**Background**
Chemistry and test laboratories hold samples at set temperatures, and feed temperature-controlled liquid to outside equipment. They need a benchtop refrigerated circulating bath: an open, lidded tank for water, glycol or silicone oil, with heating, cooling and a pump in one unit. The maker is a sheet-metal and refrigeration shop.

**Goals**
- Hold any set temperature from -35 to +180 °C, with cooling available throughout.
- Remove at least 400 W from a bath at 20 °C.
- Warm a full bath of water from 20 to 80 °C within 30 minutes.
- Give samples a clear space of 150 x 160 mm, 135 mm deep, and hold at least 6 L at the lowest permitted filling.
- Pump at least 12 L/min freely and reach 4 m of head at a closed outlet. Draw liquid back from an open vessel at the same level.
- Shut down on low liquid or overheating without relying on software. After overheating, stay off until reset by hand.
- Let the user remove dust from the cooling air path from the front, without tools.

**Constraints**
- At most 320 mm wide, 540 mm deep and 750 mm high, without cord and hoses.
- At most 45 kg dry.
- 230 V, 50 Hz, single phase, at most 13 A.
- Supply and return: 1/4 NPT male. Drain: G1/8 female, emptied without tipping.
- Dry nitrogen arrives by a 6.35 mm tube, to keep moist air off a cold bath.
- 2,000 units a year.
- Refrigerant joints are brazed by hand: no more than 35 a unit.

## Design

**What the bath has to survive**

I design for -40 and +200 °C, to leave margin at both ends. Three cases set most of the design:

- A 200 °C tank stands above a compressor and beside electronics.
- The cooling coil sits in that hot liquid while the compressor runs.
- The pump works in liquid too hot and too cold for an ordinary shaft seal.

Heater power is boxed in. A full bath is 8.1 L, so 8.1 kg x 4.19 kJ/kgK x 60 K, plus 0.15 MJ for the steel, makes 2.2 MJ. With 500 W of cooling running against it, a 1 kW heater needs 73 minutes. A 3 kW heater draws 13 A alone. I take 2 kW: 24 minutes and 8.7 A.

**Where everything goes**

| Choice | Alternative | Why it loses |
|---|---|---|
| Tank above compressor | Side by side | 242 mm insulated tank + 191 mm compressor feet = 433 mm; limit 320 |
| | One behind the other | 439 + 150 = 589 mm; limit 540 |
| Coil in the liquid | Coil round the tank | Heat must cross a contact joint and the tank wall |
| Pump hung from above | Pump beside the tank | Needs a shaft seal from -40 to +200 °C |
| Thermostatic expansion valve | Capillary | One fixed restriction cannot suit baths at both +20 and -40 °C |
| Condenser of hairpins | 16 straight tubes | 15 end bends make 30 joints instead of 14; total 46, limit 35 |

From the bench up: base at 20 mm, shelf at 308, tank floor at 367, deck at 520, top of the control head at 676 mm. Samples stand in front of a perforated baffle; coil, pump, heater and sensors are behind it.

**A 200 °C tank in a plastic-foam jacket**

PIR foam is good for about 150 °C, so it may not touch the tank. Fibre board lies between them, 19 mm thick at the walls and 38 mm under the floor, inside a foam tub with 8 mm walls that keeps damp out. Taking thermal resistances of 0.32 for the board, 0.32 for the foam and 0.25 m²K/W for the air outside, the foam's hot face reaches 200 - 180 x 0.32/0.89 = 135 °C. This is an estimate, to be tested.

The head's plinth touches the hot head plate at four feet only, with an air gap of 4 mm under its side and rear walls and 1 mm under the front one. A 60 mm fan blows through the heater triac's heat sink.

**Cooling at every set temperature**

- **Evaporator:** 3.25 m of 9.53 mm stainless tube, 2.95 m of it in the tank. That is 0.088 m² of surface.
- **Condenser:** 72 fins of 55 x 254 mm give 1.9 m². It rejects 500 W + 420 W of compressor power; at 30 W/m²K that is about 16 K over the air.
- **Air:** a 190 mm fan draws through the front louvres and the fins. A shroud and a foam seal stop air from going round them.
- **Hot baths:** stopping the compressor above some temperature would break the brief. A second thermostatic valve injects liquid into the suction line to cool the returning gas. Both valves' bulbs lie downstream of that point.

**A pump without a seal**

The motor sits above the deck, and a 7.9 mm shaft hangs 166 mm below its face, with a 5 mm threaded end below that. Two impellers share the shaft. The 74 mm lower one feeds the supply port; the 52 mm upper one pulls on the return, which a single pressure impeller would not do.

- **Head:** tip speed is π x 0.074 x 47.5 = 11 m/s, and u²/2g = 6.2 m. That leaves 2.2 m for losses above the target.
- **Stirring:** a 3 mm hole and eight 1.6 mm jets keep the bath moving when the ports are capped. Their 23 mm² passes about 8 L/min at 4.9 m of head.
- **Whirl:** a shaft stiffness of 23 N/mm and an effective 64 g give about 95 Hz, twice the running speed. Bending between the motor's bearings, liquid and bearing play will lower it; by how much has to be worked out before release.

**Shutting down without software**

A float switch and a latching capillary limiter are in series in the 5 V line meant for the coils of the heater, pump and compressor relays. The relays are not in the model yet. The float rests on its collar at 458 mm, level with the heater's top turn. It floats about two-thirds sunk, so it trips with about 15 mm of liquid over the heater.

**Pieces, materials and processes**

| Pieces | Material | Process | What it asks of the shape |
|---|---|---|---|
| Tank, pump cups | 304, 1.21 and 0.91 mm | Deep drawing | Tank corners R28, floor R18; holes pierced afterwards |
| Deck, lid, head plate with baffle, plinth, impellers | 304, 0.91 to 1.52 mm | Laser and bend | Inside bend radius of one thickness |
| Base, shelf, chassis, shroud, fan stand | Galvanised steel | Laser and bend | Holes clear of bends |
| Sides, back | Steel, powder-coated | Laser and bend | 0.15 mm play for the coat |
| Evaporator, pump pipes | 304 tube, 9.53 x 0.75 mm | Tube bending | R19 and R15 |
| Refrigerant lines, hairpins | Copper tube | Tube bending | Straight ends for brazing |
| Fins | Aluminium 3003 | Stamping | Collars round the tubes |
| Ports, posts, inlet chamber, spacer | 304 | Turning | Thread relief on the drain port, a plain 3 mm run-out on the NPT ports |
| Front panel; head cover; handle | ABS; PC-ABS; PBT-GF30 | Injection moulding | Even walls, cored bosses |
| Insulation tub | PIR foam | Moulding | 1° draft |
| Liners | Ceramic fibre board | Sawing | Plain rectangles; the floor piece is drilled |
| Keypad overlay | PET film | Forming | Low keys with sloped edges |

A folded tank would need no drawing tools, but its corners would be seams to weld and grind. At 2,000 a year I accept the tools and get round corners that wipe clean.

**Bought parts**

Compressor, receiver with drier, both valves, 28 bar pressure switch, motors, 60 mm fan, heater, Pt100 probe, float switch, limiter, mains inlet, 13 A breaker, compression union, warning labels, feet and fasteners.

**Order of assembly**

1. Build the condenser and screw it to the base with fan and compressor. Braze the lines, receiver and valves.
2. On the bench, weld tank and cable duct to the deck, and coil and drain tube to the tank.
3. Fit sides, shelf, tub and liners. Lower the tank, braze the coil's tails 80 mm below the shelf, and tighten the drain union. Strap on the bulbs, evacuate, charge and lag.
4. Build the head with pump, heater, sensors and electronics. Lower it on its gasket and drive four screws.
5. Connect the wiring and test the earth. Fit cover, back and front panel, stick on the warning labels, and put on the lid.

**Check against the brief**

| Target | Verdict |
|---|---|
| 320 x 540 x 750 mm | Met: 290 over the screw heads, 489 over the port caps, 676 high |
| 45 kg dry | Estimated 38 kg; to be weighed |
| Space 150 x 160 x 135 mm | Met: 174 x 183 x 153, and 168 x 180 inside the lid's lip |
| 6 L at lowest filling | Met: 6.7 L after displacement |
| -35 to +180 °C, cooling throughout | To be tested |
| 400 W at 20 °C | Estimated 500 W; to be tested |
| 20 to 80 °C in 30 min | Estimated 24 min; to be tested |
| 13 A | Not yet shown: 8.7 + 2.9 + 0.6 = 12.2 A in steady running, but heater tolerance, mains voltage and the board's supply may use up the other 0.8 A. If their sum passes 13 A, the heater must be smaller; the compressor's starting peak is to be tested |
| 4 m head, 12 L/min, return from open vessel | To be tested |
| Shutdown without software, manual reset | Float switch and limiter are wired in series; relay circuit still to be drawn, then tested with the trip points |
| Dust removal without tools | Met: front panel pulls off four ball studs |
| NPT, G1/8 and nitrogen connections | Met for liquid: two 1/4 NPT male, one G1/8 female. Nitrogen has a plain 6.35 mm stub; its union is not drawn yet |
| Draining without tipping | Met: by gravity, 312 mm from tank floor to port; the last film is wiped |
| 35 brazed joints | Met: 30 |

Weak spots that remain:

- The injection valve is rated at only 0.3 kW. Whether that cools the gas from a 200 °C coil is the first thing to test. A heat balance comes before it, and a larger valve if that falls short.
- The foam's front rim may reach about 140 °C, close to its limit. If measurement confirms that, fibre board must replace the rim.
- The EU bars R404A from new equipment of this kind; for sale there, another refrigerant must be chosen.
- Stirring takes pump flow that the ports could use. Should they miss 12 L/min, its holes must shrink.
- The coil is welded into the tank and cannot be replaced alone.
- A little vapour passes the 0.55 mm gap round the shaft. If it settles on motor or board, the gap needs a labyrinth.

One I do not accept unmarked: deck, lid, head plate and pump ports are bare metal heated by the bath, so they run hot and can burn a hand. All are marked with the hot-surface warning of IEC 61010-1, on yellow foil triangles: one on the lid, two each on deck and head plate, and one above the ports. The deck has only 14 mm free beside the lid, so the triangles are 12.5 mm wide. Labels alone do not close this hazard: touch temperatures have to be measured, and metal too hot for the standard shielded.

design.py (build123d, millimetres) builds the pieces and their assembly, and ends with product, the parts list, where each made piece names the folder of its shop programs. Its other words: bodies: what moves as one, the first standing still; joins: how the copies of a body hold; joints: a tree, each at 0 in the pose drawn; after: joints that move first; holds_by: the pair that keeps a setting, or hand, or load; loose: taken away before the rest moves; stops: copies that meet at the end of a range; cables: drawn only; order: each copy with the way it comes from, and how far; show: about six seconds of the product at work; along: threaded on before the wire is fixed; in_place: wound, tied or threaded where it sits; yearly: how many are made in a year; spec: the ratings, loads, sizes and flows of such a product; turn: leaves its place by turning; harnesses: wires and cables with their ends, holds and runs, cut to length; fills: oil, gas, sand, potting or vacuum in a vessel, not drawn. Part 1 of 3:

FILE: design.py
"""Benchtop refrigerated circulating bath: 7 L, -40 to +200 C, 230 V."""
import functools
import math

from build123d import *


# Sheet gauges and screw holes
THIN, SHEET, THICK = 0.91, 1.21, 1.52
PILOT, CLEAR, M6_CLEAR, M4_CLEAR, M3_CLEAR = 2.7, 4.2, 6.6, 4.8, 3.4
M3_CLINCH, M4_CLINCH, M6_CLINCH, M3_STANDOFF, M4_STANDOFF, STANDOFF_L = 4.2, 5.4, 8.7, 4.2, 7.1, 8

# Cabinet
DECK_W, DEPTH, DECK_Z, SKIRT, FOOT_H, COAT_PLAY = 287, 451, 520, 15, 20, 0.15
SIDE_X, CAB_FRONT, CAB_TOP = DECK_W / 2 - SHEET - COAT_PLAY, SHEET + COAT_PLAY, DECK_Z - SHEET
CAB_REAR, INNER_W, INNER_D = DEPTH - CAB_FRONT, 2 * (SIDE_X - SHEET), 445
SIDE_RETURN, RIM, BASE_BACK_H, SHELF_Z, SHELF_FRONT_H = 34, 20, 75, 308, 144
FLOOR_Z, BASE_REAR = FOOT_H + THICK, (DEPTH + INNER_D) / 2
BACK_Z, VENT, VENT_PITCH, VENT_Z = 98, (66, 7), (70, 10), 210
FOOT_X, FOOT_YS = 118, (115, 425)

# Front panel
PANEL_W, PANEL_Y, PANEL_REAR, PANEL_Z, PANEL_TOP, PANEL_BOW_R, PANEL_WALL = 289, -25, 1.2, 21, 504.5, 1050, 3
PANEL_BROW, PANEL_CHIN = (4, 9.5), (39, 19)  # the bevels' heights at the sides and in the middle
LOUVRES, LOUVRE_W, LOUVRE_H, LOUVRE_PITCH, LOUVRE_TOP, LOUVRE_SAG = 10, 236, 14.8, 24.6, 293, 7
LOUVRE_SPLAY, SLAT_WALL, RIB_Y = 7, 2.2, -12
STUD_X, STUD_ZS, STUD_Y, CLIP_HOLE = 129, (75, 475), -3, 9.5

# Tank and lid
TANK_W, TANK_FRONT, TANK_DEEP, TANK_CORNER, TANK_FLOOR_R, TANK_RIM_R = 174, 38, 153, 28, 18, 5
TANK_L, TANK_FLANGE = 353, 10
TANK_Y, TANK_FLOOR = TANK_FRONT + TANK_L / 2, DECK_Z - TANK_DEEP
FOAM_W, FOAM_D, FOAM_WALL, LINER_T, LINER_W, LINER_D, LINER_H, LINER_HOLE = 242, 439, 8, 19, 219, 416, 149, 16
LINER_Z = TANK_FLOOR - SHEET
DRAIN_X, DRAIN_Y, DRAIN_OUT, DRAIN_Z, UNION_Z, UNION_L, UNION_SOCKET = -25, 366, -88, 55, 265, 45, 17
DRAIN_TUBE_L = TANK_FLOOR - UNION_Z - UNION_L / 2 + UNION_SOCKET
LID_W, LID_FRONT, LID_REAR, LID_H, LID_CORNER, LID_INSET = 254, 11, 220, 13, 28, 2
LIP_H, LIP_PLAY = 22, 1.5
HANDLE_W, HANDLE_D, HANDLE_H, HANDLE_FOOT, HANDLE_ARCH, HANDLE_LEAN, HANDLE_Y = 134, 16, 31, 22, 22, 5, 130
HANDLE_PITCH, HANDLE_WALL = 102, 2.5
HOT_LABEL, HOT_LABEL_T = 14, 0.2  # the triangle's side before its corners are rounded

# Head plate, baffle and plinth
GASKET_W, GASKET_T, STOP_T = 216, 1.5, 1  # soft silicone sponge, squeezed down to four washers
PLATE_W, PLATE_FRONT, PLATE_REAR, PLATE_SCREW_X, PLATE_SCREW_YS = 278, 224, 441, 132.5, (247, 416)
PLATE_Z = DECK_Z + STOP_T
BAFFLE_W, BAFFLE_LOW, BAFFLE_CORNER, BAFFLE_HOLE, BAFFLE_PITCH, BAFFLE_ROW, BAFFLE_FIRST = 160, 388, 19, 9.5, 19.05, 10.6, 500
FILL_MARKS, FILL_SLOT = (485, 509), (25.4, 3.2)
PLINTH_W, PLINTH_FRONT = 172.4, 257
PLINTH_REAR, PLINTH_Z, PLINTH_GAP, PLINTH_FOOT, PLINTH_TAB, PLINTH_FOOT_YS = 432, 552, 4, 14, 8, (272, 392)
BRACKET_W, BRACKET_D, BRACKET_H = 76, 18, 24
DUCT_AT, DUCT_D, DUCT_BORE, DUCT_HOLE, DUCT_Z, DUCT_L = (67, 414), 22, 20, 23.5, 516, 40

# Head cover and keypad; (x, y) on the keypad's face count from its lowest point
HEAD_W, HEAD_Y, HEAD_REAR, HEAD_Z, HEIGHT, HEAD_WALL, HEAD_EDGE = 179, 227, 436, 534, 676, 2.8, 4.5
CHIN_R, CHIN_TILT, CROWN_R, ROOF_SLOPE, HEAD_LEAN, FACE_Z, FACE_TILT = 220, 16, 530, 3.2, 1.8, 557, 22
OVERLAY_W, OVERLAY_LOW, OVERLAY_TOP, OVERLAY_T = 160, (2.5, 27), (114.5, 108), 0.28
WINDOW, WINDOW_Y, WINDOW_LAP, WINDOW_T = (68, 22), 87, 2, 1
POWER_KEY, POWER_KEY_D, ARROW_KEYS, ARROW_KEY = (-64, 86), 15, [(60, 94.5), (60, 79.5)], 11
MODE_KEYS, MODE_KEY = [(29.5 * k, 44.5) for k in range(-2, 3)], (20, 13)
KEYS = [POWER_KEY, *ARROW_KEYS, *MODE_KEYS]
KEY_PROUD, STEM_HOLE, COVER_SEAT = 0.8, 5, 2.5
PCB, DISPLAY_BOARD, DISPLAY_Y, DISPLAY_DEEP, BOSS_D = 1.6, (148, 70), 69, 12.6, 6.4
DISPLAY_BOSSES = [(s * x, y) for s in (-1, 1) for x, y in ((15, 61), (55, 61), (45, 98))]

# Refrigeration
TUBE, LINE, HAIRPIN, TUBE_WALL, BRAZE_GAP = 9.53, 6.35, 7.94, 0.75, 0.1
TUBE_R, TIGHT_R, LINE_R, SOCKET, SOCKET_D, JOINT_Z = 19, 15, 12.7, 8, 9.7, 220
FIN_T, FIN_PITCH, FINS, HAIRPINS, TUBE_PITCH, FIRST_TUBE = 0.15, 2.9, 72, 8, 31.75, (27, 291)
COIL_X, ROW_PITCH, SHROUD_Y, END_PLATE_Y, SEAL_T = 104, TUBE_PITCH * math.cos(math.radians(30)), 96, 13, 9
TUBES = [(FIRST_TUBE[0] + k % 2 * ROW_PITCH, FIRST_TUBE[1] - k * TUBE_PITCH / 2) for k in range(2 * HAIRPINS + 1)]
FIN, FIN_AT = (2 * ROW_PITCH, HAIRPINS * TUBE_PITCH), [(a + b) / 2 for a, b in zip(TUBES[0], TUBES[-2])]
FAN_Z, FAN_D, FAN_Y, FAN_BLADES, FAN_PITCH, STAND_Y, STAND_W = TUBES[HAIRPINS][1], 190, 110, 5, 34, 148, 224
FAN_MOTOR_D, FAN_MOTOR_EARS = 84, 52
COMPRESSOR_Y, POT, POT_FEET, MOUNT_H, SUCTION_Z, DISCHARGE_Z, STUB_X = 275, (172, 150, 185), (165, 101.6), 22, 160, 130, 100
PROCESS_AT, LINE_X, SUCTION_X, SUCTION_Y = (12, 365, 186), 130, -124, 420
RECEIVER_AT, RECEIVER_D, RECEIVER_H, SWITCH_AT = (114, 372), 48, 100, (9, 9)
FLARE_4, FLARE_4_PITCH = 11.11, 1.27  # 7/16-20 UNF, SAE J513
FEED_X, FEED_Z, INJECTION_Y, VALVE_REACH, TEE_REACH = 104, 150, 429, 15, 7  # a reach goes from the middle to a socket's floor
ELEMENT_D, ELEMENT_LOW, ELEMENT_TOP, BULB_L, BULB_YS, LAGGING_D, GROMMET_HOLE = 32, 22, 29, 45, (322, 374), 28, 14
EVAPORATOR_X, EVAPORATOR_Y, EVAPORATOR_TOP, EVAPORATOR_PITCH, EVAPORATOR_TURNS = 76, 252.5, 480, 12.5, 8
EVAPORATOR_SPAN = math.sqrt((2 * TUBE_R) ** 2 - (EVAPORATOR_PITCH / 2) ** 2)
TAIL_X, TAIL_Y, COMB_X, COMB_FOOT = 62, 364, 35, 12
TEE_Z, NIPPLE_L = JOINT_Z - TEE_REACH, INJECTION_Y - VALVE_REACH - TAIL_Y - TEE_REACH

# Pump, heater and sensors about the pump's axis
PUMP_Y, SHAFT_D, SHAFT_END, SHAFT_FLAT, MOTOR_D, MOTOR_H, MOTOR_EARS = 334, 7.9, 5, 4.4, 80, 62, 48
POST_D, POST_L, POST_DRILLED, POST_TAPPED, POST_PITCH, POST_SPIGOT = 8, 130, 13, 10, 82, 4.9
CASING, CUP_DEEP, CUP_R, EYE_D, BYPASS_D, JET_D, JET_R, JETS = 98, 12, 2.5, 24, 3, 1.6, 40, 8
CHAMBER_D, CHAMBER_H, CHAMBER_BORE, CHAMBER_DEEP, SUCTION_EYE_D, SHAFT_HOLE, SLEEVE_D, SLEEVE_L = 44, 16, 38, 7, 18, 9, 12.7, 10
PRESSURE_CUP_D, SUCTION_CUP_D, PRESSURE_D, SUCTION_D, VANE_H, SPACER_L, SPACER_BORE, OUTLET = 86, 55, 74, 52, 8, 5, 5.2, (14, 5, 1.5)
SUPPLY_X, RETURN_X, PURGE_X, PURGE_Y, PORT_Z, PIPE_HOLE = -37.5, 13.5, -12, 375, 536, 10
PORT_HEX, PORT_COLLAR, PORT_SPIGOT, PORT_BORE = 17, 6, 13, 8
NPT_4, NPT_4_TIP, NPT_4_PITCH, NPT_TAPER, NPT_4_L, NPT_4_MADE_UP = 13.7, 13.25, 1.411, 1 / 16, 15, 10  # 1/4 NPT, ASME B1.20.1
G_8, G_8_PITCH = 9.728, 0.907  # G1/8, ISO 228
DRAIN_HEX, DRAIN_COLLAR, DRAIN_THREAD, DRAIN_THREAD_L, DRAIN_L, DRAIN_TAPPED = 22, 4, 16, 13, 24, 10
DRAIN_PITCH, DRAIN_PILOT, RELIEF, THREAD_LEAD_IN = 1.5, 8.8, 3, 1.2
HEATER_D, HEATER_R, HEATER_PITCH, HEATER_TURNS, HEATER_Z, HEATER_LEG = 6.7, 48, 9, 6, 401, 29
FLOAT_AT, FLOAT_Z, FLOAT_TRAVEL, PROBE_AT, PROBE_Z, BULB_X, BULB_HOLE, GLAND_COLLAR = (-63, -25), 458, 6, (-63, 12), 430, 54.4, 6, 16
GLANDS = [(HEATER_R, -HEATER_LEG), (HEATER_R, HEATER_LEG), FLOAT_AT, PROBE_AT]
DIVIDER_Z = PLATE_Z - POST_L - THIN - SHEET
SPACER_Z, CHAMBER_Z, MOTOR_Z = DIVIDER_Z + (SHEET - SPACER_L) / 2, DIVIDER_Z + SHEET + CUP_DEEP + THIN, PLINTH_Z - THICK + STANDOFF_L

# Electrics
CHASSIS_W, CHASSIS_RETURN, RETURN_H = 165.4, 36, 104
MAIN_BOARD, MAIN_AT, MAIN_HOLES, MAINS_PLUG, SERIAL_AT, REMOTE_AT = (96, 108), (-30, 609), (87, 99), (30, -12), (-26, -38), (-40, 8)
SINK_AT, SINK, SINK_SPINE, SINK_FINS, SINK_DRILLED, SINK_TAPPED, SINK_LIFT, TRIAC_HOLE = (40, 22), (34, 44, 36), 7, 8, 8.5, 6, 10, 11
TRIAC_LEADS = [(-2.8, 2.54), (-7.2, 0), (-2.8, -2.54)]  # the middle lead is cranked for creepage
SINK_HOLES = [(SINK_AT[0] + SINK_SPINE / 2, SINK_AT[1] + s * 13) for s in (-1, 1)]
LIMITER_AT, LIMITER_HOLES, RESET_AT, RESET_TRAVEL = (37, 577), 28, (10, 0), 1.5
INLET_X, BREAKER_X, INLET_Z, LUG_T = 72, 25, 58, 0.8
VENT_AT, VENT_FAN, VENT_BORE, VENT_HUB, VENT_HOLES = (49.5, 631), (60, 15), 57, 29, 50
LINK = ["GND", "+5V", "MOSI", "SCK", "LOAD", "KEYS"]  # the cable between the boards
INLET, BREAKER = (32.5, 24.8, 22), (22, 35, 30)  # cut-out and depth; the inlet is IEC 60320 C20

X, Y, Z = Vector(1, 0, 0), Vector(0, 1, 0), Vector(0, 0, 1)
BOTH, CUT = (-1, 1), Mode.SUBTRACT
ON, UNDER, FROM_X_AXIS = (Align.CENTER, Align.CENTER, Align.MIN), (Align.CENTER, Align.CENTER, Align.MAX), (Align.CENTER, Align.MIN)


def facing(way, x, y, z):
    """A place whose z axis points that way."""
    return Plane((x, y, z), x_dir=Y if abs(way.X) else X, z_dir=way).location


# Places that several pieces share
PUMP = Pos(0, PUMP_Y, 0)
FACE = Location((0, HEAD_Y, FACE_Z), (90 - FACE_TILT, 0, 0))
MAIN = facing(-Y, MAIN_AT[0], PLINTH_REAR + SHEET - STANDOFF_L, MAIN_AT[1])
DRAIN_PORT, INLET_PLACE, BREAKER_PLACE = (facing(Y, x, BASE_REAR, z) for x, z in ((DRAIN_OUT, DRAIN_Z), (INLET_X, INLET_Z), (BREAKER_X, INLET_Z)))
PORTS = [facing(Y, x, PLINTH_REAR, PORT_Z) for x in (SUPPLY_X, RETURN_X)]
FEET = [Pos(s * FOOT_X, y, FOOT_H) for s in BOTH for y in FOOT_YS]
MOUNTS = [Pos(0, COMPRESSOR_Y, FLOOR_Z) * at for at in GridLocations(*POT_FEET, 2, 2)]
STUDS = [facing(Y, s * STUD_X, STUD_Y, z) for s in BOTH for z in STUD_ZS]
CLIPS = [facing(-Y, s * STUD_X, CAB_FRONT, z) for s in BOTH for z in STUD_ZS]
EARTHS = [Pos(INLET_X, 398, FOOT_H), Pos(-12, 412, FOOT_H), Pos(75, 352, PLINTH_Z - THICK)]  # the supply's own stud, then the bonds of cabinet and head
TIES = [Pos(35, 362, FLOOR_Z), Plane((CHASSIS_W / 2 - SHEET, 410, 582), x_dir=Z, z_dir=-X).location]  # the trunk runs along their x axes
FLOOR_TUBES = [(-TAIL_X, TAIL_Y), (TAIL_X, TAIL_Y), (DRAIN_X, DRAIN_Y)]
LINER_HOLES = [(x, y - DEPTH / 2) for x, y in (*FLOOR_TUBES, DUCT_AT)]
MAIN_VALVE, INJECTION_VALVE = Pos(TAIL_X, TAIL_Y, JOINT_Z - VALVE_REACH), facing(-Y, -TAIL_X, INJECTION_Y, TEE_Z)
BULBS = [facing(-Y, SUCTION_X, y, SUCTION_Z + TUBE / 2) for y in BULB_YS]  # where each touches the suction line
PRESSURE_SWITCH = Pos(*RECEIVER_AT, FLOOR_Z) * Pos(*SWITCH_AT, RECEIVER_H)
PLINTH_FEET = [Pos(s * (PLINTH_W - THICK) / 2, y) for s in BOTH for y in PLINTH_FOOT_YS]
LIMITER_PLACE = facing(Y, LIMITER_AT[0], PLINTH_REAR, LIMITER_AT[1])
JET_HOLES = list(PolarLocations(JET_R, JETS, 180 / JETS))  # they blow up along the heater's coil
D_SUBS = [Pos(*SERIAL_AT), Pos(*REMOTE_AT) * Rot(0, 0, 90)]
BASE_SCREWS = [facing(s * X, s * SIDE_X, DEPTH / 2 + y, FOOT_H + 12) for s in BOTH for y in (-170, 170)]
SHELF_SCREWS = [Pos(0, 0, SHELF_Z - FOOT_H) * at for at in BASE_SCREWS]
BACK_SCREWS = [facing(Y, s * 124, CAB_REAR + SHEET, z) for s in BOTH for z in (125, 300, 492)]
DECK_SCREWS = [facing(Y, s * 124, DEPTH, DECK_Z - 9.5) for s in BOTH]
COIL_SCREWS = [facing(-Z, s * (COIL_X + 11), y, FOOT_H) for s in BOTH for y in (22, 82)]
SHROUD_SCREWS = [facing(s * X, s * (COIL_X + SHEET), SHROUD_Y - 11, FAN_Z + z) for s in BOTH for z in (-105, 105)]
STAND_SCREWS = [facing(-Z, s * 85, STAND_Y + 20, FOOT_H) for s in BOTH]
CHASSIS_SCREWS = [facing(Y, s * 75, PLINTH_REAR + SHEET, PORT_Z) for s in BOTH]
COVER_SCREWS = [facing(s * X, s * (w / 2 + COVER_SEAT), y, z) for w, y, z in ((PLINTH_W, 300, 542), (PLINTH_W, 420, 542), (CHASSIS_W, 405, 644)) for s in BOTH]
HANDLE_SCREWS = [facing(-Z, s * HANDLE_PITCH / 2, HANDLE_Y, DECK_Z + LID_H - SHEET) for s in BOTH]
PLATE_SCREWS = [Pos(s * PLATE_SCREW_X, y, PLATE_Z + THICK) for s in BOTH for y in PLATE_SCREW_YS]
FAN_SCREWS = [facing(Y, 0, STAND_Y + THICK + 3, FAN_Z) * at for at in PolarLocations(FAN_MOTOR_EARS, 4, 45)]
MOTOR_SCREWS = [Pos(0, PUMP_Y, MOTOR_Z + 3) * at for at in PolarLocations(MOTOR_EARS, 3, 67)]
PUMP_SCREWS = [facing(-Z, 0, PUMP_Y, DIVIDER_Z - THIN) * at for at in GridLocations(POST_PITCH, POST_PITCH, 2, 2)]
LIMITER_SCREWS = [LIMITER_PLACE * Pos(0, s * LIMITER_HOLES / 2, SHEET) for s in BOTH]
SINK_THREADS = [*[Pos(x - SINK_AT[0], y - SINK_AT[1]) for x, y in SINK_HOLES], facing(X, 0, 0, TRIAC_HOLE)]
VENT_PLACE = facing(Y, VENT_AT[0], PLINTH_REAR - VENT_FAN[1], VENT_AT[1])
VENT_SCREWS = [VENT_PLACE * at * Pos(0, 0, VENT_FAN[1] + SHEET) for at in GridLocations(VENT_HOLES, VENT_HOLES, 2, 2)]
MAIN_SCREWS = [MAIN * at * Pos(0, 0, PCB) for at in GridLocations(*MAIN_HOLES, 2, 2)]
HOT_LABELS = [Pos(0, 90, DECK_Z + LID_H), *[Pos(s * 134, 115, DECK_Z) for s in BOTH], *[Pos(s * 112, 330, PLATE_Z + THICK) for s in BOTH],
              facing(Y, PURGE_X, PLINTH_REAR + SHEET, PORT_Z + 26) * Rot(0, 0, 180)]  # on lid, deck and head plate, and above the ports


# ---- Features

def holes(places, d, reach=5):
    with Locations(*places):
        Cylinder(d / 2, 2 * reach, mode=CUT)


def disc(d, low, high, mode=Mode.ADD):
    with Locations((0, 0, low)):
        Cylinder(d / 2, high - low, align=ON, mode=mode)


def hexagon(across, height):
    with BuildPart() as bar:
        with BuildSketch():
            RegularPolygon(across / 2, 6, major_radius=False)
        extrude(amount=height)
    return bar.part


def flange(length, t, height=0, leg=None, angle=90):
    """A bend of radius t that starts on the x axis and rises toward +y, to a height or into the outline leg."""
    with BuildPart() as bent:
        with BuildSketch(Plane.XZ):
            Rectangle(length, t, align=FROM_X_AXIS)
        revolve(axis=Axis((0, 0, 2 * t), X), revolution_arc=angle)
        with BuildSketch(Pos(0, 0, 2 * t) * Rot(angle, 0, 0) * Pos(0, 0, -2 * t)):
            add(leg) if leg else Rectangle(length, height - 2 * t, align=FROM_X_AXIS)
        extrude(amount=t)
    return bent.part


def tray(w, d, t, left=0, right=0, front=0, back=0):
    """A sheet on z = 0 with flanges of these heights; w and d are taken over the flanges."""
    x0, x1, y0, y1 = (edge - math.copysign(2 * t, edge) * bool(h) for edge, h in ((-w / 2, left), (w / 2, right), (-d / 2, front), (d / 2, back)))
    x, y = (x0 + x1) / 2, (y0 + y1) / 2
    with BuildPart() as sheet:
        with Locations((x, y)):
            Box(x1 - x0, y1 - y0, t, align=ON)
        for height, at, turn, length in ((left, (x0, y), 90, y1 - y0), (right, (x1, y), -90, y1 - y0), (front, (x, y0), 180, x1 - x0), (back, (x, y1), 0, x1 - x0)):
            if height:
                add(Pos(*at) * Rot(0, 0, turn) * flange(length, t, height))
    return sheet.part


def tube(path, d, wall=0):
    with BuildPart() as bent:
        with BuildSketch(Plane(path @ 0, z_dir=path % 0)):
            Circle(d / 2)
            if wall:
                Circle(d / 2 - wall, mode=CUT)
        sweep(path=path)
    return bent.part


def route(points, radius):
    with BuildLine() as path:
        FilletPolyline(*points, radius=radius)
    return path.wire()


def ring(outside, bore, length):
    with BuildPart() as piece:
        disc(outside, 0, length)
        disc(bore, 0, length, CUT)
    return piece.part


def tie_slots(place):
    """Two slots, and between them a bridge for a cable tie."""
    with Locations(place), GridLocations(0, 9, 1, 2):
        Box(6, 3, 6, mode=CUT)


def shaft_end(play=0):
    """The section of the motors' M5 ends with their flat."""
    with BuildSketch() as section:
        Circle(SHAFT_END / 2 + play)
        split(bisect_by=Plane.YZ.offset(SHAFT_FLAT - SHAFT_END / 2 + play), keep=Keep.BOTTOM)
    return section.sketch


# ---- Cabinet

def make_base():
    with BuildPart() as base:
        add(Pos(0, DEPTH / 2, FOOT_H) * tray(INNER_W, INNER_D, THICK, RIM, RIM, RIM + 10, BASE_BACK_H))
        holes(BASE_SCREWS, PILOT)
        holes(COIL_SCREWS + STAND_SCREWS, CLEAR)
        holes(FEET + MOUNTS, M6_CLINCH)
        holes(EARTHS[:2], 4)
        holes([(*RECEIVER_AT, FOOT_H)], M6_CLEAR)
        tie_slots(TIES[0])
        holes([DRAIN_PORT], DRAIN_THREAD + 0.5)
        for place, size in ((INLET_PLACE, INLET), (BREAKER_PLACE, BREAKER)):
            with Locations(place):
                Box(*size, mode=CUT)
    return base.part


def make_side():
    """The right side; it is symmetric, and turned round it is the left one."""
    with BuildPart() as side:
        add(facing(-X, SIDE_X, DEPTH / 2, (FOOT_H + CAB_TOP) / 2) * tray(CAB_REAR - CAB_FRONT, CAB_TOP - FOOT_H, SHEET, SIDE_RETURN, SIDE_RETURN, front=RIM))
        for places, d in ((BASE_SCREWS + SHELF_SCREWS, CLEAR), (BACK_SCREWS + DECK_SCREWS, PILOT), (CLIPS, CLIP_HOLE), (PLATE_SCREWS, M4_CLINCH)):
            holes(places + [Pos(0, DEPTH) * Rot(0, 0, 180) * at for at in places], d, 6)
    return side.part


def make_shelf():
    with BuildPart() as shelf:
        add(Pos(0, DEPTH / 2, SHELF_Z) * tray(INNER_W, INNER_D, SHEET, RIM, RIM, SHELF_FRONT_H, RIM))
        holes(SHELF_SCREWS, PILOT)
        holes([(*at, SHELF_Z) for at in FLOOR_TUBES], GROMMET_HOLE)
        holes([(*DUCT_AT, SHELF_Z)], 16.2)  # M16 cable gland
    return shelf.part


def make_back():
    with BuildPart() as back:
        with BuildSketch(Plane.XZ.offset(-CAB_REAR)):
            with Locations((0, BACK_Z)):
                RectangleRounded(INNER_W - 2, PANEL_TOP - BACK_Z, 3, align=FROM_X_AXIS)
            with Locations((0, VENT_Z)), GridLocations(*VENT_PITCH, 3, 20):
                SlotOverall(*VENT, mode=CUT)
        extrude(amount=-SHEET)
        holes(BACK_SCREWS, CLEAR)
    return back.part


def panel_body(wall=0):
    """The bowed front with its two bevels; with a wall, the room inside it."""
    with BuildPart() as body:
        for y, inset, brow, chin in ((PANEL_REAR, 0, (0, 0), (0, 0)), (PANEL_Y - 0.5, 0.7, PANEL_BROW, PANEL_CHIN)):
            x, top, low = PANEL_W / 2 - wall - inset, PANEL_TOP - wall, PANEL_Z + 1.4 * wall
            with BuildSketch(Plane.XZ.offset(-y)) as outline:
                with BuildLine():
                    Spline((-x, top - brow[0]), (0, top - brow[1]), (x, top - brow[0]))
                    Line((x, top - brow[0]), (x, low + chin[0]))
                    Spline((x, low + chin[0]), (0, low + chin[1]), (-x, low + chin[0]))
                    Line((-x, low + chin[0]), (-x, top - brow[0]))
                make_face()
                fillet(outline.vertices(), 4 - wall)
        loft(ruled=True)
        with Locations((0, PANEL_Y + PANEL_BOW_R)):
            Cylinder(PANEL_BOW_R - wall, DECK_Z, align=ON, mode=Mode.INTERSECT)
    return body.part


def louvre(wall, sag):
    """One air slot with its top edge on z = 0; with a wall, the duct round it."""
    with BuildPart() as slot:
        for y, splay, lean in ((PANEL_Y - 1, 0, 0), (0, LOUVRE_SPLAY, 0.5)):
            x, top, low = LOUVRE_W / 2 + wall - splay, wall - lean, lean - wall - LOUVRE_H
            with BuildSketch(Plane.XZ.offset(-y)):
                with BuildLine():
                    Polyline((-x, low), (-x, top), (x, top), (x, low))
                    ThreePointArc((x, low), (0, low - sag), (-x, low)) if sag else Line((x, low), (-x, low))
                make_face()
        loft(ruled=True)
        if not wall:
            with BuildSketch():  # the centre rib
                Trapezoid(SLAT_WALL + 0.4, -RIB_Y, 89, rotation=180, align=FROM_X_AXIS)
            extrude(amount=LOUVRE_PITCH, both=True, mode=CUT)
    return slot.part


def louvres(wall=0):
    return [Pos(0, 0, LOUVRE_TOP - k * LOUVRE_PITCH) * louvre(wall, LOUVRE_SAG * (k == LOUVRES - 1)) for k in range(LOUVRES)]


def make_front_panel():
    with BuildPart() as room:
        add(panel_body(PANEL_WALL))
        add(louvres(SLAT_WALL), mode=CUT)
        with Locations(*STUDS):  # bosses for the ball studs
            Cone(4.3, 4, 18, align=UNDER, mode=CUT)
    with BuildPart() as panel:
        add(panel_body())
        add([room.part, *louvres()], mode=CUT)
        holes(STUDS, 3.2, 10.5)
    return panel.part


# ---- Tank and lid

def make_deck():
    with BuildPart() as deck:
        add(facing(-Z, 0, DEPTH / 2, DECK_Z) * tray(DECK_W, DEPTH, SHEET, SKIRT, SKIRT, SKIRT, SKIRT))
        with BuildSketch(Pos(0, TANK_Y, DECK_Z)):
            add(tank_plan(TANK_FLANGE))
        extrude(amount=-SHEET, mode=CUT)
        holes(PLATE_SCREWS, M4_CLEAR)
        holes(DECK_SCREWS, CLEAR)
        holes([(*DUCT_AT, DECK_Z)], DUCT_D + 0.1)
    return deck.part


def tank_plan(grow):
    with BuildSketch() as plan:
        RectangleRounded(TANK_W + 2 * grow, TANK_L + 2 * grow, TANK_CORNER + grow)
    return plan.sketch


def punch(plan, deep, floor_r, rim_r, skin=0):
    """The inside of a drawn cup, hanging from a slab on z = 0; with a skin, its outside."""
    size = plan.bounding_box().size
    with BuildPart() as form:
        with BuildSketch(Plane.XY.offset(-skin)):
            add(plan)
        extrude(amount=-deep)
        with Locations((0, 0, -skin)):
            Box(size.X + 80, size.Y + 80, 20 + skin, align=ON)
        fillet(form.faces().filter_by(Plane.XY).sort_by(Axis.Z)[1].inner_wires()[0].edges(), rim_r - skin)
        fillet(form.edges().group_by(Axis.Z)[0], floor_r + skin)
    return form.part


def tank_punch(skin=0):
    return punch(tank_plan(skin), TANK_DEEP, TANK_FLOOR_R, TANK_RIM_R + SHEET, skin)


def make_tank():
    with BuildPart() as tank:
        with BuildSketch():
            add(tank_plan(TANK_FLANGE))
        extrude(amount=-TANK_DEEP - 5)
        add(tank_punch(SHEET), mode=Mode.INTERSECT)
        add(tank_punch(), mode=CUT)
        holes([(x, y - TANK_Y, -TANK_DEEP) for x, y in FLOOR_TUBES], SOCKET_D)
    return tank.part


def foam_block(wall=0, low=SHELF_Z + SHEET):
    """The foam tub's outside; with a wall, the room in it."""
    with BuildPart() as block:
        with BuildSketch(Pos(0, DEPTH / 2, CAB_TOP)):
            RectangleRounded(FOAM_W - 2 * wall, FOAM_D - 2 * wall, 12 - wall)
        extrude(amount=low - CAB_TOP, taper=1)
    return block.part


def make_insulation():
    """Rigid PIR foam for 150 C shuts the damp out; a lining of mineral fibre keeps the tank's 200 C from it"""
    with BuildPart() as tub:
        add(foam_block())
        add(foam_block(FOAM_WALL, LINER_Z - 2 * LINER_T), mode=CUT)
        holes(FLOOR_TUBES, 19, LINER_Z)
        holes([DUCT_AT], 29, LINER_Z)
    return tub.part


def liner(wide, long, thick):
    with BuildPart() as board:
        Box(wide, long, thick, align=ON)
    return board.part


def make_floor_liner():
    with BuildPart() as board:
        add(liner(LINER_W, LINER_D, 2 * LINER_T))
        holes(LINER_HOLES, LINER_HOLE, 2 * LINER_T)
    return board.part


def make_side_liner():
    return liner(LINER_D, LINER_H, LINER_T)


def make_end_liner():
    return liner(LINER_W - 2 * LINER_T, LINER_H, LINER_T)


def make_drain_tube():
    return ring(TUBE, TUBE - 2 * TUBE_WALL, DRAIN_TUBE_L)


def drain_path():
    rear = DRAIN_Y + 36
    return route([(DRAIN_X, DRAIN_Y, UNION_Z - UNION_L / 2 + UNION_SOCKET), (DRAIN_X, DRAIN_Y, DRAIN_Z + 160), (DRAIN_X, rear, DRAIN_Z + 120),
                  (DRAIN_OUT, rear, DRAIN_Z), (DRAIN_OUT, BASE_REAR - DRAIN_L + SOCKET, DRAIN_Z)], TUBE_R)


def make_drain_line():
    return tube(drain_path(), TUBE, TUBE_WALL)


def make_drain_port():
    with BuildPart() as port:
        add(hexagon(DRAIN_HEX, DRAIN_COLLAR))
        disc(PORT_SPIGOT, -DRAIN_L, 0)
        disc(DRAIN_THREAD, -DRAIN_THREAD_L, -RELIEF)
        chamfer(port.edges().filter_by_position(Axis.Z, -DRAIN_THREAD_L, -DRAIN_THREAD_L).sort_by(SortBy.RADIUS)[-1], THREAD_LEAD_IN)
        disc(PORT_BORE, -DRAIN_L, 0, CUT)
        disc(DRAIN_PILOT, DRAIN_COLLAR - DRAIN_TAPPED - RELIEF, 0, CUT)
        disc(SOCKET_D, -DRAIN_L, SOCKET - DRAIN_L, CUT)
        disc(G_8, DRAIN_COLLAR - DRAIN_TAPPED, DRAIN_COLLAR, CUT)
    return port.part


def make_lid():
    with BuildPart() as lid:
        with BuildSketch() as plan:
            with Locations((0, LID_FRONT)):
                Rectangle(LID_W, LID_REAR - 2 * SHEET - LID_FRONT, align=FROM_X_AXIS)
            fillet(plan.vertices().group_by(Axis.Y)[0], LID_CORNER)
        extrude(amount=-SHEET)
        add(Pos(0, LID_REAR - 2 * SHEET) * Rot(0, 180, 0) * flange(LID_W, SHEET, LID_H))
        holes([(at.position.X, HANDLE_Y) for at in HANDLE_SCREWS], CLEAR)
    return lid.part


def lid_band(width, front, corner, height):
    """A strip bent to a U, which stands on edge under the lid."""
    with BuildPart() as band:
        with BuildSketch(Plane.XY.offset(-SHEET)):
            for inset, mode in ((0, Mode.ADD), (SHEET, CUT)):
                with Locations((0, front + inset)):
                    RectangleRounded(width - 2 * inset, DEPTH, corner - inset, align=FROM_X_AXIS, mode=mode)
        extrude(amount=SHEET - height)
        split(bisect_by=Plane.XZ.offset(2 * SHEET - LID_REAR))
    return band.part


def make_lid_skirt():
    return lid_band(LID_W - 2 * LID_INSET, LID_FRONT + LID_INSET, LID_CORNER - LID_INSET, LID_H)


def make_lid_lip():
    return lid_band(TANK_W - 2 * LIP_PLAY, TANK_FRONT + LIP_PLAY, TANK_CORNER - LIP_PLAY, LIP_H)


def handle_body(wall=0):
    x, top = HANDLE_W / 2 - wall, HANDLE_H - wall
    with BuildPart() as body:
        with BuildSketch(Plane.XZ):
            with BuildLine():
                legs = Polyline((HANDLE_LEAN - x, top - 2), (-x, 0), (x, 0), (x - HANDLE_LEAN, top - 2))
                ThreePointArc(legs @ 1, (0, top), legs @ 0)
            make_face()
        extrude(amount=HANDLE_D, both=True)
        with BuildSketch(Plane.YZ):
            Trapezoid(HANDLE_D - 2 * wall, HANDLE_H + 1, 89, align=FROM_X_AXIS)
        extrude(amount=HANDLE_W, both=True, mode=Mode.INTERSECT)
        fillet(body.edges().filter_by_position(Axis.Z, 1, HANDLE_H + 1), 0.8 if wall else 1.5)
    return body.part


def handle_arch():
    with BuildPart() as arch:
        with BuildSketch(Plane.XZ) as outline:
            Trapezoid(HANDLE_W - 2 * HANDLE_FOOT, HANDLE_ARCH, 73, align=FROM_X_AXIS)
            fillet(outline.vertices().group_by(Axis.Y)[-1], 9)
        extrude(amount=HANDLE_W, both=True)
    return arch.part


def make_handle():
    feet = [(at.position.X, 0) for at in HANDLE_SCREWS]
    with BuildPart() as room:  # cored from below, round two ribbed bosses
        add(handle_body(HANDLE_WALL))
        with BuildSketch(), Locations(*feet):
            Circle(3.5)
            Rectangle(1.3, HANDLE_D)
        extrude(amount=HANDLE_H, taper=-0.6, mode=CUT)
    with BuildPart() as handle:
        add(handle_body())
        add([room.part, handle_arch()], mode=CUT)
        with Locations(*feet):
            Cone(1.5, 1.25, HANDLE_H - 2 * HANDLE_WALL, align=ON, mode=CUT)
    return handle.part


# ---- Refrigeration

def make_fin_pack():
    """Stacked along z; x and y are the product's y and z."""
    used = TUBES[:-1]
    with BuildPart() as pack:
        with Locations(*[(*FIN_AT, k * FIN_PITCH) for k in range(FINS)]):
            Box(*FIN, FIN_T, align=ON)
        with Locations(*used):
            disc(HAIRPIN + 2 * FIN_T, 0, (FINS - 1) * FIN_PITCH + FIN_T)  # the collars
        holes(used, HAIRPIN, FINS * FIN_PITCH)
    return pack.part


def u_path(leg):
    with BuildLine() as path:
        Line((TUBE_PITCH / 2, 0, -leg), (TUBE_PITCH / 2, 0, 0))
        ThreePointArc((TUBE_PITCH / 2, 0, 0), (0, 0, TUBE_PITCH / 2), (-TUBE_PITCH / 2, 0, 0))
        Line((-TUBE_PITCH / 2, 0, 0), (-TUBE_PITCH / 2, 0, -leg))
    return path.wire()


def u_place(k, x):
    """Where a U joins tube k to the next one."""
    a, b = Vector(x, *TUBES[k]), Vector(x, *TUBES[k + 1])
    return Plane((a + b) / 2, x_dir=a - b, z_dir=X * x).location


def hairpin_path():
    return u_path(2 * (COIL_X + SOCKET))


def make_hairpin():
    return tube(hairpin_path(), HAIRPIN, TUBE_WALL)


def return_bend_path():
    return u_path(SOCKET + 5)


def make_return_bend():
    return tube(return_bend_path(), LINE, TUBE_WALL)


def make_end_plate():
    """The right plate; upside down it is the left one."""
    with BuildPart() as plate:
        add(facing(X, COIL_X, (END_PLATE_Y + SHROUD_Y) / 2, FAN_Z) * tray(SHROUD_Y - END_PLATE_Y, 2 * (FAN_Z - FLOOR_Z), SHEET, front=18, back=18))
        holes([facing(X, COIL_X, *at) for at in TUBES], HAIRPIN)
        holes(SHROUD_SCREWS, CLEAR)
        holes([Pos(0, 0, z) * at for at in COIL_SCREWS for z in (0, 2 * (FAN_Z - FLOOR_Z))], PILOT)
    return plate.part


def make_shroud():
    with BuildPart() as shroud:
        add(facing(-Y, 0, SHROUD_Y, FAN_Z + TUBE_PITCH / 4) * tray(2 * COIL_X, HAIRPINS * TUBE_PITCH + 3, SHEET, 24, 24, *[SHROUD_Y - END_PLATE_Y] * 2))
        holes([facing(Y, 0, SHROUD_Y, FAN_Z)], FAN_D + 6)
        holes(SHROUD_SCREWS, PILOT)
    return shroud.part


def make_coil_seal():
    """A foam frame round the coil's face, so that the fan draws room air only; x and y are the product's x and z."""
    with BuildPart() as seal:
        with BuildSketch():
            with Locations((0, FLOOR_Z + THICK)):
                RectangleRounded(INNER_W + 0.6, SHELF_Z + 0.3 - FLOOR_Z - THICK, 2, align=FROM_X_AXIS)
            with Locations((0, FIN_AT[1])):
                RectangleRounded(2 * COIL_X - 4, FIN[1] - 4, 2, mode=CUT)
        extrude(amount=SEAL_T)
        holes([(s * STUD_X, STUD_ZS[0]) for s in BOTH], CLIP_HOLE - 0.5, SEAL_T)
    return seal.part


def make_fan_stand():
    """A frame as wide as the air stream, with four arms to the motor."""
    top = FAN_Z + STAND_W / 2
    with BuildPart() as stand:
        add(facing(Y, 0, STAND_Y, (FLOOR_Z + top) / 2) * tray(STAND_W, top - FLOOR_Z, THICK, 14, 14, back=30))
        with BuildSketch(facing(Y, 0, STAND_Y, FAN_Z)) as window:
            Circle(FAN_D / 2 + 3)
            Circle(FAN_MOTOR_D / 2 + 6, mode=CUT)
            with PolarLocations(0, 2, 45, 180):
                Rectangle(2 * FAN_D, 14, mode=CUT)
            fillet(window.vertices(), 3)
            Circle(FAN_MOTOR_D / 2 + 1)
        extrude(amount=THICK, mode=CUT)
        holes(FAN_SCREWS, M4_CLINCH)
        holes(STAND_SCREWS, PILOT)
    return stand.part


def make_fan_blade():
    root, span = 32, FAN_D / 2 - 33
    with BuildSketch() as wing:
        Polygon((-span / 2, 0), (span / 2, 0), (span / 2 - 3, 26), (span / 2 - 18, 60), (-span / 2, 30), align=None)
        fillet(wing.vertices().filter_by_position(Axis.Y, 1, FAN_D), 10)
    with BuildPart() as blade:
        with BuildSketch():
            Circle(root - 6)
            with PolarLocations(0, FAN_BLADES):
                Rectangle(root + span, 13, align=(Align.MIN, Align.MAX))
            add(shaft_end(0.05), mode=CUT)
        extrude(amount=SHEET)
        with PolarLocations(root + span / 2, FAN_BLADES):
            add(flange(span, SHEET, leg=wing.sketch, angle=FAN_PITCH))
    return blade.part


def discharge_path():
    y, z = TUBES[0]
    loop = COMPRESSOR_Y + 50
    return route([(COIL_X, y, z), (LINE_X, y, z), (LINE_X, loop, z), (LINE_X, loop, DISCHARGE_Z), (LINE_X, COMPRESSOR_Y, DISCHARGE_Z), (STUB_X - SOCKET, COMPRESSOR_Y, DISCHARGE_Z)], LINE_R)


def make_discharge_line():
    return tube(discharge_path(), LINE, TUBE_WALL)


def liquid_path():
    (y, z), (x, rear) = TUBES[-2], RECEIVER_AT
    return route([(COIL_X, y, z), (LINE_X, y, z), (LINE_X, rear - 120, z), (x, rear - 70, z), (x, rear - RECEIVER_D / 2, z)], LINE_R)


def make_liquid_line():
    return tube(liquid_path(), LINE, TUBE_WALL)


def feed_path():
    z = MAIN_VALVE.position.Z
    return route([(FEED_X, TAIL_Y, FEED_Z + TEE_REACH), (FEED_X, TAIL_Y, z), (TAIL_X + VALVE_REACH, TAIL_Y, z)], LINE_R)


def make_feed_line():
    return tube(feed_path(), LINE, TUBE_WALL)


def injection_path():
    return route([(FEED_X, TAIL_Y + TEE_REACH, FEED_Z), (FEED_X, INJECTION_Y, FEED_Z), (FEED_X, INJECTION_Y, TEE_Z), (VALVE_REACH - TAIL_X, INJECTION_Y, TEE_Z)], LINE_R)


def make_injection_line():
    return tube(injection_path(), LINE, TUBE_WALL)


def make_nipple():
    return ring(TUBE, TUBE - 2 * TUBE_WALL, NIPPLE_L)


def evaporator_path():
    """Up through the tank's floor, down a flat coil behind the baffle, and out through the floor again."""
    x, front, rear = EVAPORATOR_X - TUBE_R, EVAPORATOR_Y - EVAPORATOR_SPAN / 2, EVAPORATOR_Y + EVAPORATOR_SPAN / 2
    *levels, low = [EVAPORATOR_TOP - k * EVAPORATOR_PITCH for k in range(EVAPORATOR_TURNS)]
    with BuildLine() as path:
        FilletPolyline((TAIL_X, TAIL_Y, JOINT_Z), (TAIL_X, TAIL_Y, low), (EVAPORATOR_X, TAIL_Y, EVAPORATOR_TOP + 9),
                       (EVAPORATOR_X, front, EVAPORATOR_TOP), (-x, front, EVAPORATOR_TOP), radius=TUBE_R)
        for z in levels:
            left = TangentArc((-x, front, z), (-x, rear, z - EVAPORATOR_PITCH / 2), tangent=-X)
            right = TangentArc(left @ 1 + 2 * x * X, (x, front, z - EVAPORATOR_PITCH), tangent=X)
            Line(left @ 1, right @ 0)
            if z > levels[-1]:
                Line(right @ 1, right @ 1 - 2 * x * X)
        FilletPolyline((x, front, low), (-EVAPORATOR_X, front, low), (-EVAPORATOR_X, rear + 20, low - 4), (-TAIL_X, TAIL_Y, low - 4), (-TAIL_X, TAIL_Y, JOINT_Z), radius=TUBE_R)
    return path.wire()


def make_evaporator():
    return tube(evaporator_path(), TUBE, TUBE_WALL)


def make_coil_comb():
    """Lowered into the coil edgewise and turned, it takes each turn in a notch; x runs along the product's y."""
    top = EVAPORATOR_TOP - TANK_FLOOR
    notches = [facing(Y, (k % 2 - 0.5) * EVAPORATOR_SPAN, 0, top - k * EVAPORATOR_PITCH / 2) for k in range(2 * EVAPORATOR_TURNS - 1)]
    with BuildPart() as comb:
        add(Pos(0, (SHEET - COMB_FOOT) / 2) * tray(EVAPORATOR_SPAN, COMB_FOOT, SHEET, back=top + 8))
        holes(notches, TUBE + 0.25)
    return comb.part


def suction_path():
    return route([(-TAIL_X, TAIL_Y, TEE_Z - TEE_REACH), (-TAIL_X, TAIL_Y, SUCTION_Z), (-TAIL_X, SUCTION_Y, SUCTION_Z), (SUCTION_X, SUCTION_Y, SUCTION_Z),
                  (SUCTION_X, COMPRESSOR_Y, SUCTION_Z), (SOCKET - STUB_X, COMPRESSOR_Y, SUCTION_Z)], TUBE_R)


def make_suction_line():
    return tube(suction_path(), TUBE, TUBE_WALL)


# ---- Head plate and pump

def plate_plan():
    with BuildSketch() as plan:
        with Locations((0, PLATE_FRONT)):
            RectangleRounded(PLATE_W, PLATE_REAR - PLATE_FRONT, 6, align=FROM_X_AXIS)
        with Locations(*[(s * PLATE_SCREW_X, y) for s in BOTH for y in PLATE_SCREW_YS]):
            Circle(M4_CLEAR / 2, mode=CUT)
        with Locations(DUCT_AT):
            Circle(DUCT_HOLE / 2, mode=CUT)
    return plan.sketch


def make_gasket():
    with BuildPart() as gasket:
        with BuildSketch():
            add(plate_plan())
            Rectangle(GASKET_W, 2 * DEPTH, mode=Mode.INTERSECT)
            add(Pos(0, TANK_Y) * tank_plan(TANK_RIM_R), mode=CUT)
        extrude(amount=GASKET_T)
    return gasket.part


def make_head_plate():
    top = PLATE_Z - THICK
    with BuildSketch() as baffle:
        Rectangle(BAFFLE_W, top - BAFFLE_LOW, align=FROM_X_AXIS)
        fillet(baffle.vertices().group_by(Axis.Y)[-1], BAFFLE_CORNER)
        with Locations(*[(k * BAFFLE_PITCH / 2, top - BAFFLE_FIRST + row * BAFFLE_ROW) for row in range(10) for k in range(row % 2 - 7, 8, 2) if row > 2 or abs(k) > 2]):
            Circle(BAFFLE_HOLE / 2, mode=CUT)
        with Locations(*[(0, top - z) for z in FILL_MARKS]):
            SlotOverall(*FILL_SLOT, mode=CUT)
    with BuildPart() as plate:
        with BuildSketch():
            add(plate_plan())
        extrude(amount=THICK)
        add(facing(-Z, 0, PLATE_FRONT, THICK) * flange(BAFFLE_W, THICK, leg=baffle.sketch))
        holes([(PURGE_X, PURGE_Y)], LINE + BRAZE_GAP)
        holes([(at.position.X, at.position.Y) for at in PUMP_SCREWS], POST_SPIGOT + 0.1)
        with Locations(*PLINTH_FEET):
            Box(THICK + 0.2, PLINTH_TAB + 0.2, 10, mode=CUT)
        with Locations(PUMP):  # all close round what passes, to keep the vapour in
            holes([(SUPPLY_X, 0), (RETURN_X, 0)], SOCKET_D)
            holes([(0, 0)], SHAFT_HOLE)
            holes(GLANDS, GLAND_COLLAR + 0.4)
            holes([(BULB_X, 0)], BULB_HOLE)
    return plate.part


def make_plinth():
    """It meets the hot head plate at four feet only; the head's air leaves through it and under its walls."""
    high = PLINTH_Z - PLATE_Z - THICK
    with BuildPart() as plinth:
        add(facing(-Z, 0, (PLINTH_FRONT + PLINTH_REAR) / 2, PLINTH_Z) * tray(PLINTH_W, PLINTH_REAR - PLINTH_FRONT, THICK, *[high - PLINTH_GAP] * 3, high - 1))
        with Locations((0, 0, PLATE_Z + THICK)), Locations(*PLINTH_FEET):
            Box(THICK, PLINTH_FOOT, PLINTH_GAP, align=ON)
            Box(THICK, PLINTH_TAB, THICK, align=UNDER)
        with Locations((PURGE_X, PLINTH_REAR, PLINTH_Z)):
            Box(BRACKET_W + 6, 10, 2 * high, mode=CUT)
        with BuildSketch(Plane.XY.offset(PLINTH_Z)):  # air slots
            for y, count in ((PLINTH_FRONT + 19, 19), (PUMP_Y + 63, 13)):
                with Locations((0, y)), GridLocations(8, 0, count, 1):
                    SlotOverall(22, 4, rotation=90)
        extrude(amount=-THICK, mode=CUT)
        holes(COVER_SCREWS, M3_CLINCH)
        holes(CHASSIS_SCREWS, M4_CLINCH)
        holes(MOTOR_SCREWS, M4_STANDOFF, 12)
        holes([(*DUCT_AT, PLINTH_Z)], DUCT_HOLE)
        holes(EARTHS[2:], 4)
        with Locations((0, PUMP_Y, PLINTH_Z)):
            holes([(0, 0)], 18)
            holes(GLANDS, 10.4)
            holes([(BULB_X, 0)], BULB_HOLE)
    return plinth.part


def make_port_bracket():
    """Carries the hot ports clear of the plinth"""
    with BuildPart() as bracket:
        add(Pos(PURGE_X, PLINTH_REAR - BRACKET_D / 2, PLATE_Z + THICK) * tray(BRACKET_W, BRACKET_D, THICK, back=BRACKET_H))
        holes(PORTS, PORT_SPIGOT + 0.3)
        holes([facing(Y, PURGE_X, PLINTH_REAR, PORT_Z)], LINE + BRAZE_GAP)
    return bracket.part


def make_cable_duct():
    """Welded into the deck, it stands high above any spill"""
    return ring(DUCT_D, DUCT_BORE, DUCT_L)


def make_port():
    tip, cone = PORT_COLLAR + NPT_4_L, (NPT_4 - NPT_4_TIP) / NPT_TAPER
    with BuildPart() as port:
        add(hexagon(PORT_HEX, PORT_COLLAR))
        disc(PORT_SPIGOT, -SOCKET, 0)
        disc(NPT_4, PORT_COLLAR, tip - cone)
        with Locations((0, 0, tip)):
            Cone(NPT_4 / 2, NPT_4_TIP / 2, cone, align=UNDER)
        chamfer(port.edges().sort_by(Axis.Z)[-1], THREAD_LEAD_IN)
        disc(PORT_BORE, 0, tip, CUT)
        disc(SOCKET_D, -SOCKET, 0, CUT)
    return port.part


def pipe_path(x, low):
    return route([(x, PUMP_Y, low), (x, PUMP_Y, PORT_Z), (x, PLINTH_REAR, PORT_Z)], TIGHT_R)


def supply_path():
    return pipe_path(SUPPLY_X, DIVIDER_Z - 0.5)


def make_supply_pipe():
    return tube(supply_path(), TUBE, TUBE_WALL)


def return_path():
    return pipe_path(RETURN_X, CHAMBER_Z + CHAMBER_DEEP)


def make_return_pipe():
    return tube(return_path(), TUBE, TUBE_WALL)


def purge_path():
    return route([(PURGE_X, PURGE_Y, FILL_MARKS[1] + 2), (PURGE_X, PURGE_Y, PORT_Z), (PURGE_X, DEPTH, PORT_Z)], LINE_R)


def make_purge_tube():
    return tube(purge_path(), LINE, TUBE_WALL)

def make_post():
    with BuildPart() as post:
        disc(POST_D, 0, POST_L)
        disc(POST_SPIGOT, POST_L, POST_L + THICK)
        disc(3.3, 0, POST_DRILLED, CUT)
        disc(4, 0, POST_TAPPED, CUT)
    return post.part


def casing_plan():
    with BuildSketch() as plan:
        RectangleRounded(CASING, CASING, 8)
        with GridLocations(POST_PITCH, POST_PITCH, 2, 2):
            Circle(M4_CLEAR / 2, mode=CUT)
    return plan.sketch


def cup_punch(d, skin=0):
    with BuildSketch() as plan:
        Circle(d / 2 + skin)
    return punch(plan.sketch, CUP_DEEP, CUP_R, CUP_R + THIN, skin)


def cup(d):
    with BuildPart() as drawn:
        with BuildSketch():
            add(casing_plan())
        extrude(amount=-2 * CUP_DEEP)
        add(cup_punch(d, THIN), mode=Mode.INTERSECT)
        add(cup_punch(d), mode=CUT)
    return drawn.part


def make_pressure_cup():
    with BuildPart() as casing:
        add(cup(PRESSURE_CUP_D))
        holes([(0, 0, -CUP_DEEP)], EYE_D)
        holes([facing(Y, 0, -PRESSURE_CUP_D / 2, -CUP_DEEP / 2)], BYPASS_D)  # stirs the bath
    return casing.part


def make_suction_cup():
    with BuildPart() as casing:
        add(cup(SUCTION_CUP_D))
        holes([(0, 0, -CUP_DEEP)], SUCTION_EYE_D)
        holes([(SUPPLY_X, 0)], PIPE_HOLE)
        holes(JET_HOLES, JET_D + 1)
        with BuildSketch(facing(Y, 0, 0, -CUP_DEEP / 2)):
            RectangleRounded(*OUTLET)
        extrude(amount=SUCTION_CUP_D, both=True, mode=CUT)
    return casing.part


def make_inlet_chamber():
    """Leads the return pipe to the suction impeller's eye; its long bore throttles the leak along the shaft."""
    with BuildPart() as chamber:
        add(ring(CHAMBER_D, SHAFT_HOLE, CHAMBER_H))
        disc(CHAMBER_BORE, 0, CHAMBER_DEEP, CUT)
        holes([(RETURN_X, 0)], SOCKET_D, CHAMBER_H)
    return chamber.part


def make_pipe_socket():
    return ring(SLEEVE_D, SOCKET_D, SLEEVE_L)


def make_divider():
    with BuildPart() as divider:
        with BuildSketch():
            add(casing_plan())
        extrude(amount=SHEET)
        holes([(0, 0)], SHAFT_HOLE)
        holes([(SUPPLY_X, 0)], PIPE_HOLE)
        holes(JET_HOLES, JET_D)
    return divider.part


def impeller(d, eye, vanes):
    """A disc whose radial vanes are cut free and bent up."""
    with BuildPart() as wheel:
        with BuildSketch():
            Circle(d / 2)
            with PolarLocations(eye - 1.2, vanes):
                Rectangle(d, VANE_H + 1.4, align=Align.MIN, mode=CUT)
                Rectangle(1.2, 2, align=(Align.MIN, Align.CENTER), mode=CUT)
            add(shaft_end(0.05), mode=CUT)
        extrude(amount=THIN)
        with PolarLocations((eye + d / 2) / 2, vanes):
            add(flange(d / 2 - eye, THIN, VANE_H))
    return wheel.part


def make_pressure_impeller():
    return impeller(PRESSURE_D, 14, 6)


def make_suction_impeller():
    return impeller(SUCTION_D, 9, 4)


def make_spacer():
    return ring(SHAFT_D, SPACER_BORE, SPACER_L)


def make_slinger():
    return ring(16, SHAFT_D - 0.6, 4)


# ---- Control head

def head_body(wall=0):
    """The cover's outer shape; with a wall, the room inside it, which is open below and behind."""
    with BuildPart() as body:
        with BuildSketch(facing(-Y, 0, HEAD_REAR, HEAD_Z)):
            Trapezoid(HEAD_W - 2 * wall, HEIGHT - HEAD_Z + 5, 90 - HEAD_LEAN, align=FROM_X_AXIS)
        extrude(amount=HEAD_REAR - HEAD_Y + 5)
        with Locations(Location((0, HEAD_Y, FACE_Z), (CHIN_TILT, 0, 0)) * Pos(0, CHIN_R)):
            Cylinder(CHIN_R - wall, HEIGHT, mode=Mode.INTERSECT)
        with Locations(Location((0, HEAD_REAR, HEIGHT), (90 + ROOF_SLOPE, 0, 0)) * Pos(0, -CROWN_R)):
            Cylinder(CROWN_R - wall, 2 * DEPTH, mode=Mode.INTERSECT)
        split(bisect_by=Plane(FACE).offset(-wall), keep=Keep.BOTTOM)
        fillet([e for e in body.edges() if e.center().Z > HEAD_Z + 1 and e.center().Y < HEAD_REAR - 1], HEAD_EDGE - wall)
    return FACE.inverse() * body.part


def overlay_plan(grow=0):
    x = OVERLAY_W / 2 + grow
    with BuildSketch() as plan:
        with BuildLine():
            low, top = (ThreePointArc((-x, end + more), (0, middle + more), (x, end + more)) for (middle, end), more in ((OVERLAY_LOW, -grow), (OVERLAY_TOP, grow)))
            Line(low @ 0, top @ 0)
            Line(low @ 1, top @ 1)
        make_face()
    return plan.sketch


def key_plan(grow=0):
    with BuildSketch() as keys:
        with Locations(POWER_KEY):
            Circle(POWER_KEY_D / 2 + grow)
        with Locations(*MODE_KEYS):
            Ellipse(MODE_KEY[0] / 2 + grow, MODE_KEY[1] / 2 + grow)
        with Locations(Pos(*ARROW_KEYS[0]) * Rot(0, 0, 180), Pos(*ARROW_KEYS[1])):
            Circle(ARROW_KEY / 2 + grow)
            Rectangle(ARROW_KEY + 2 * grow, ARROW_KEY / 2 + grow, align=FROM_X_AXIS)
    return keys.sketch
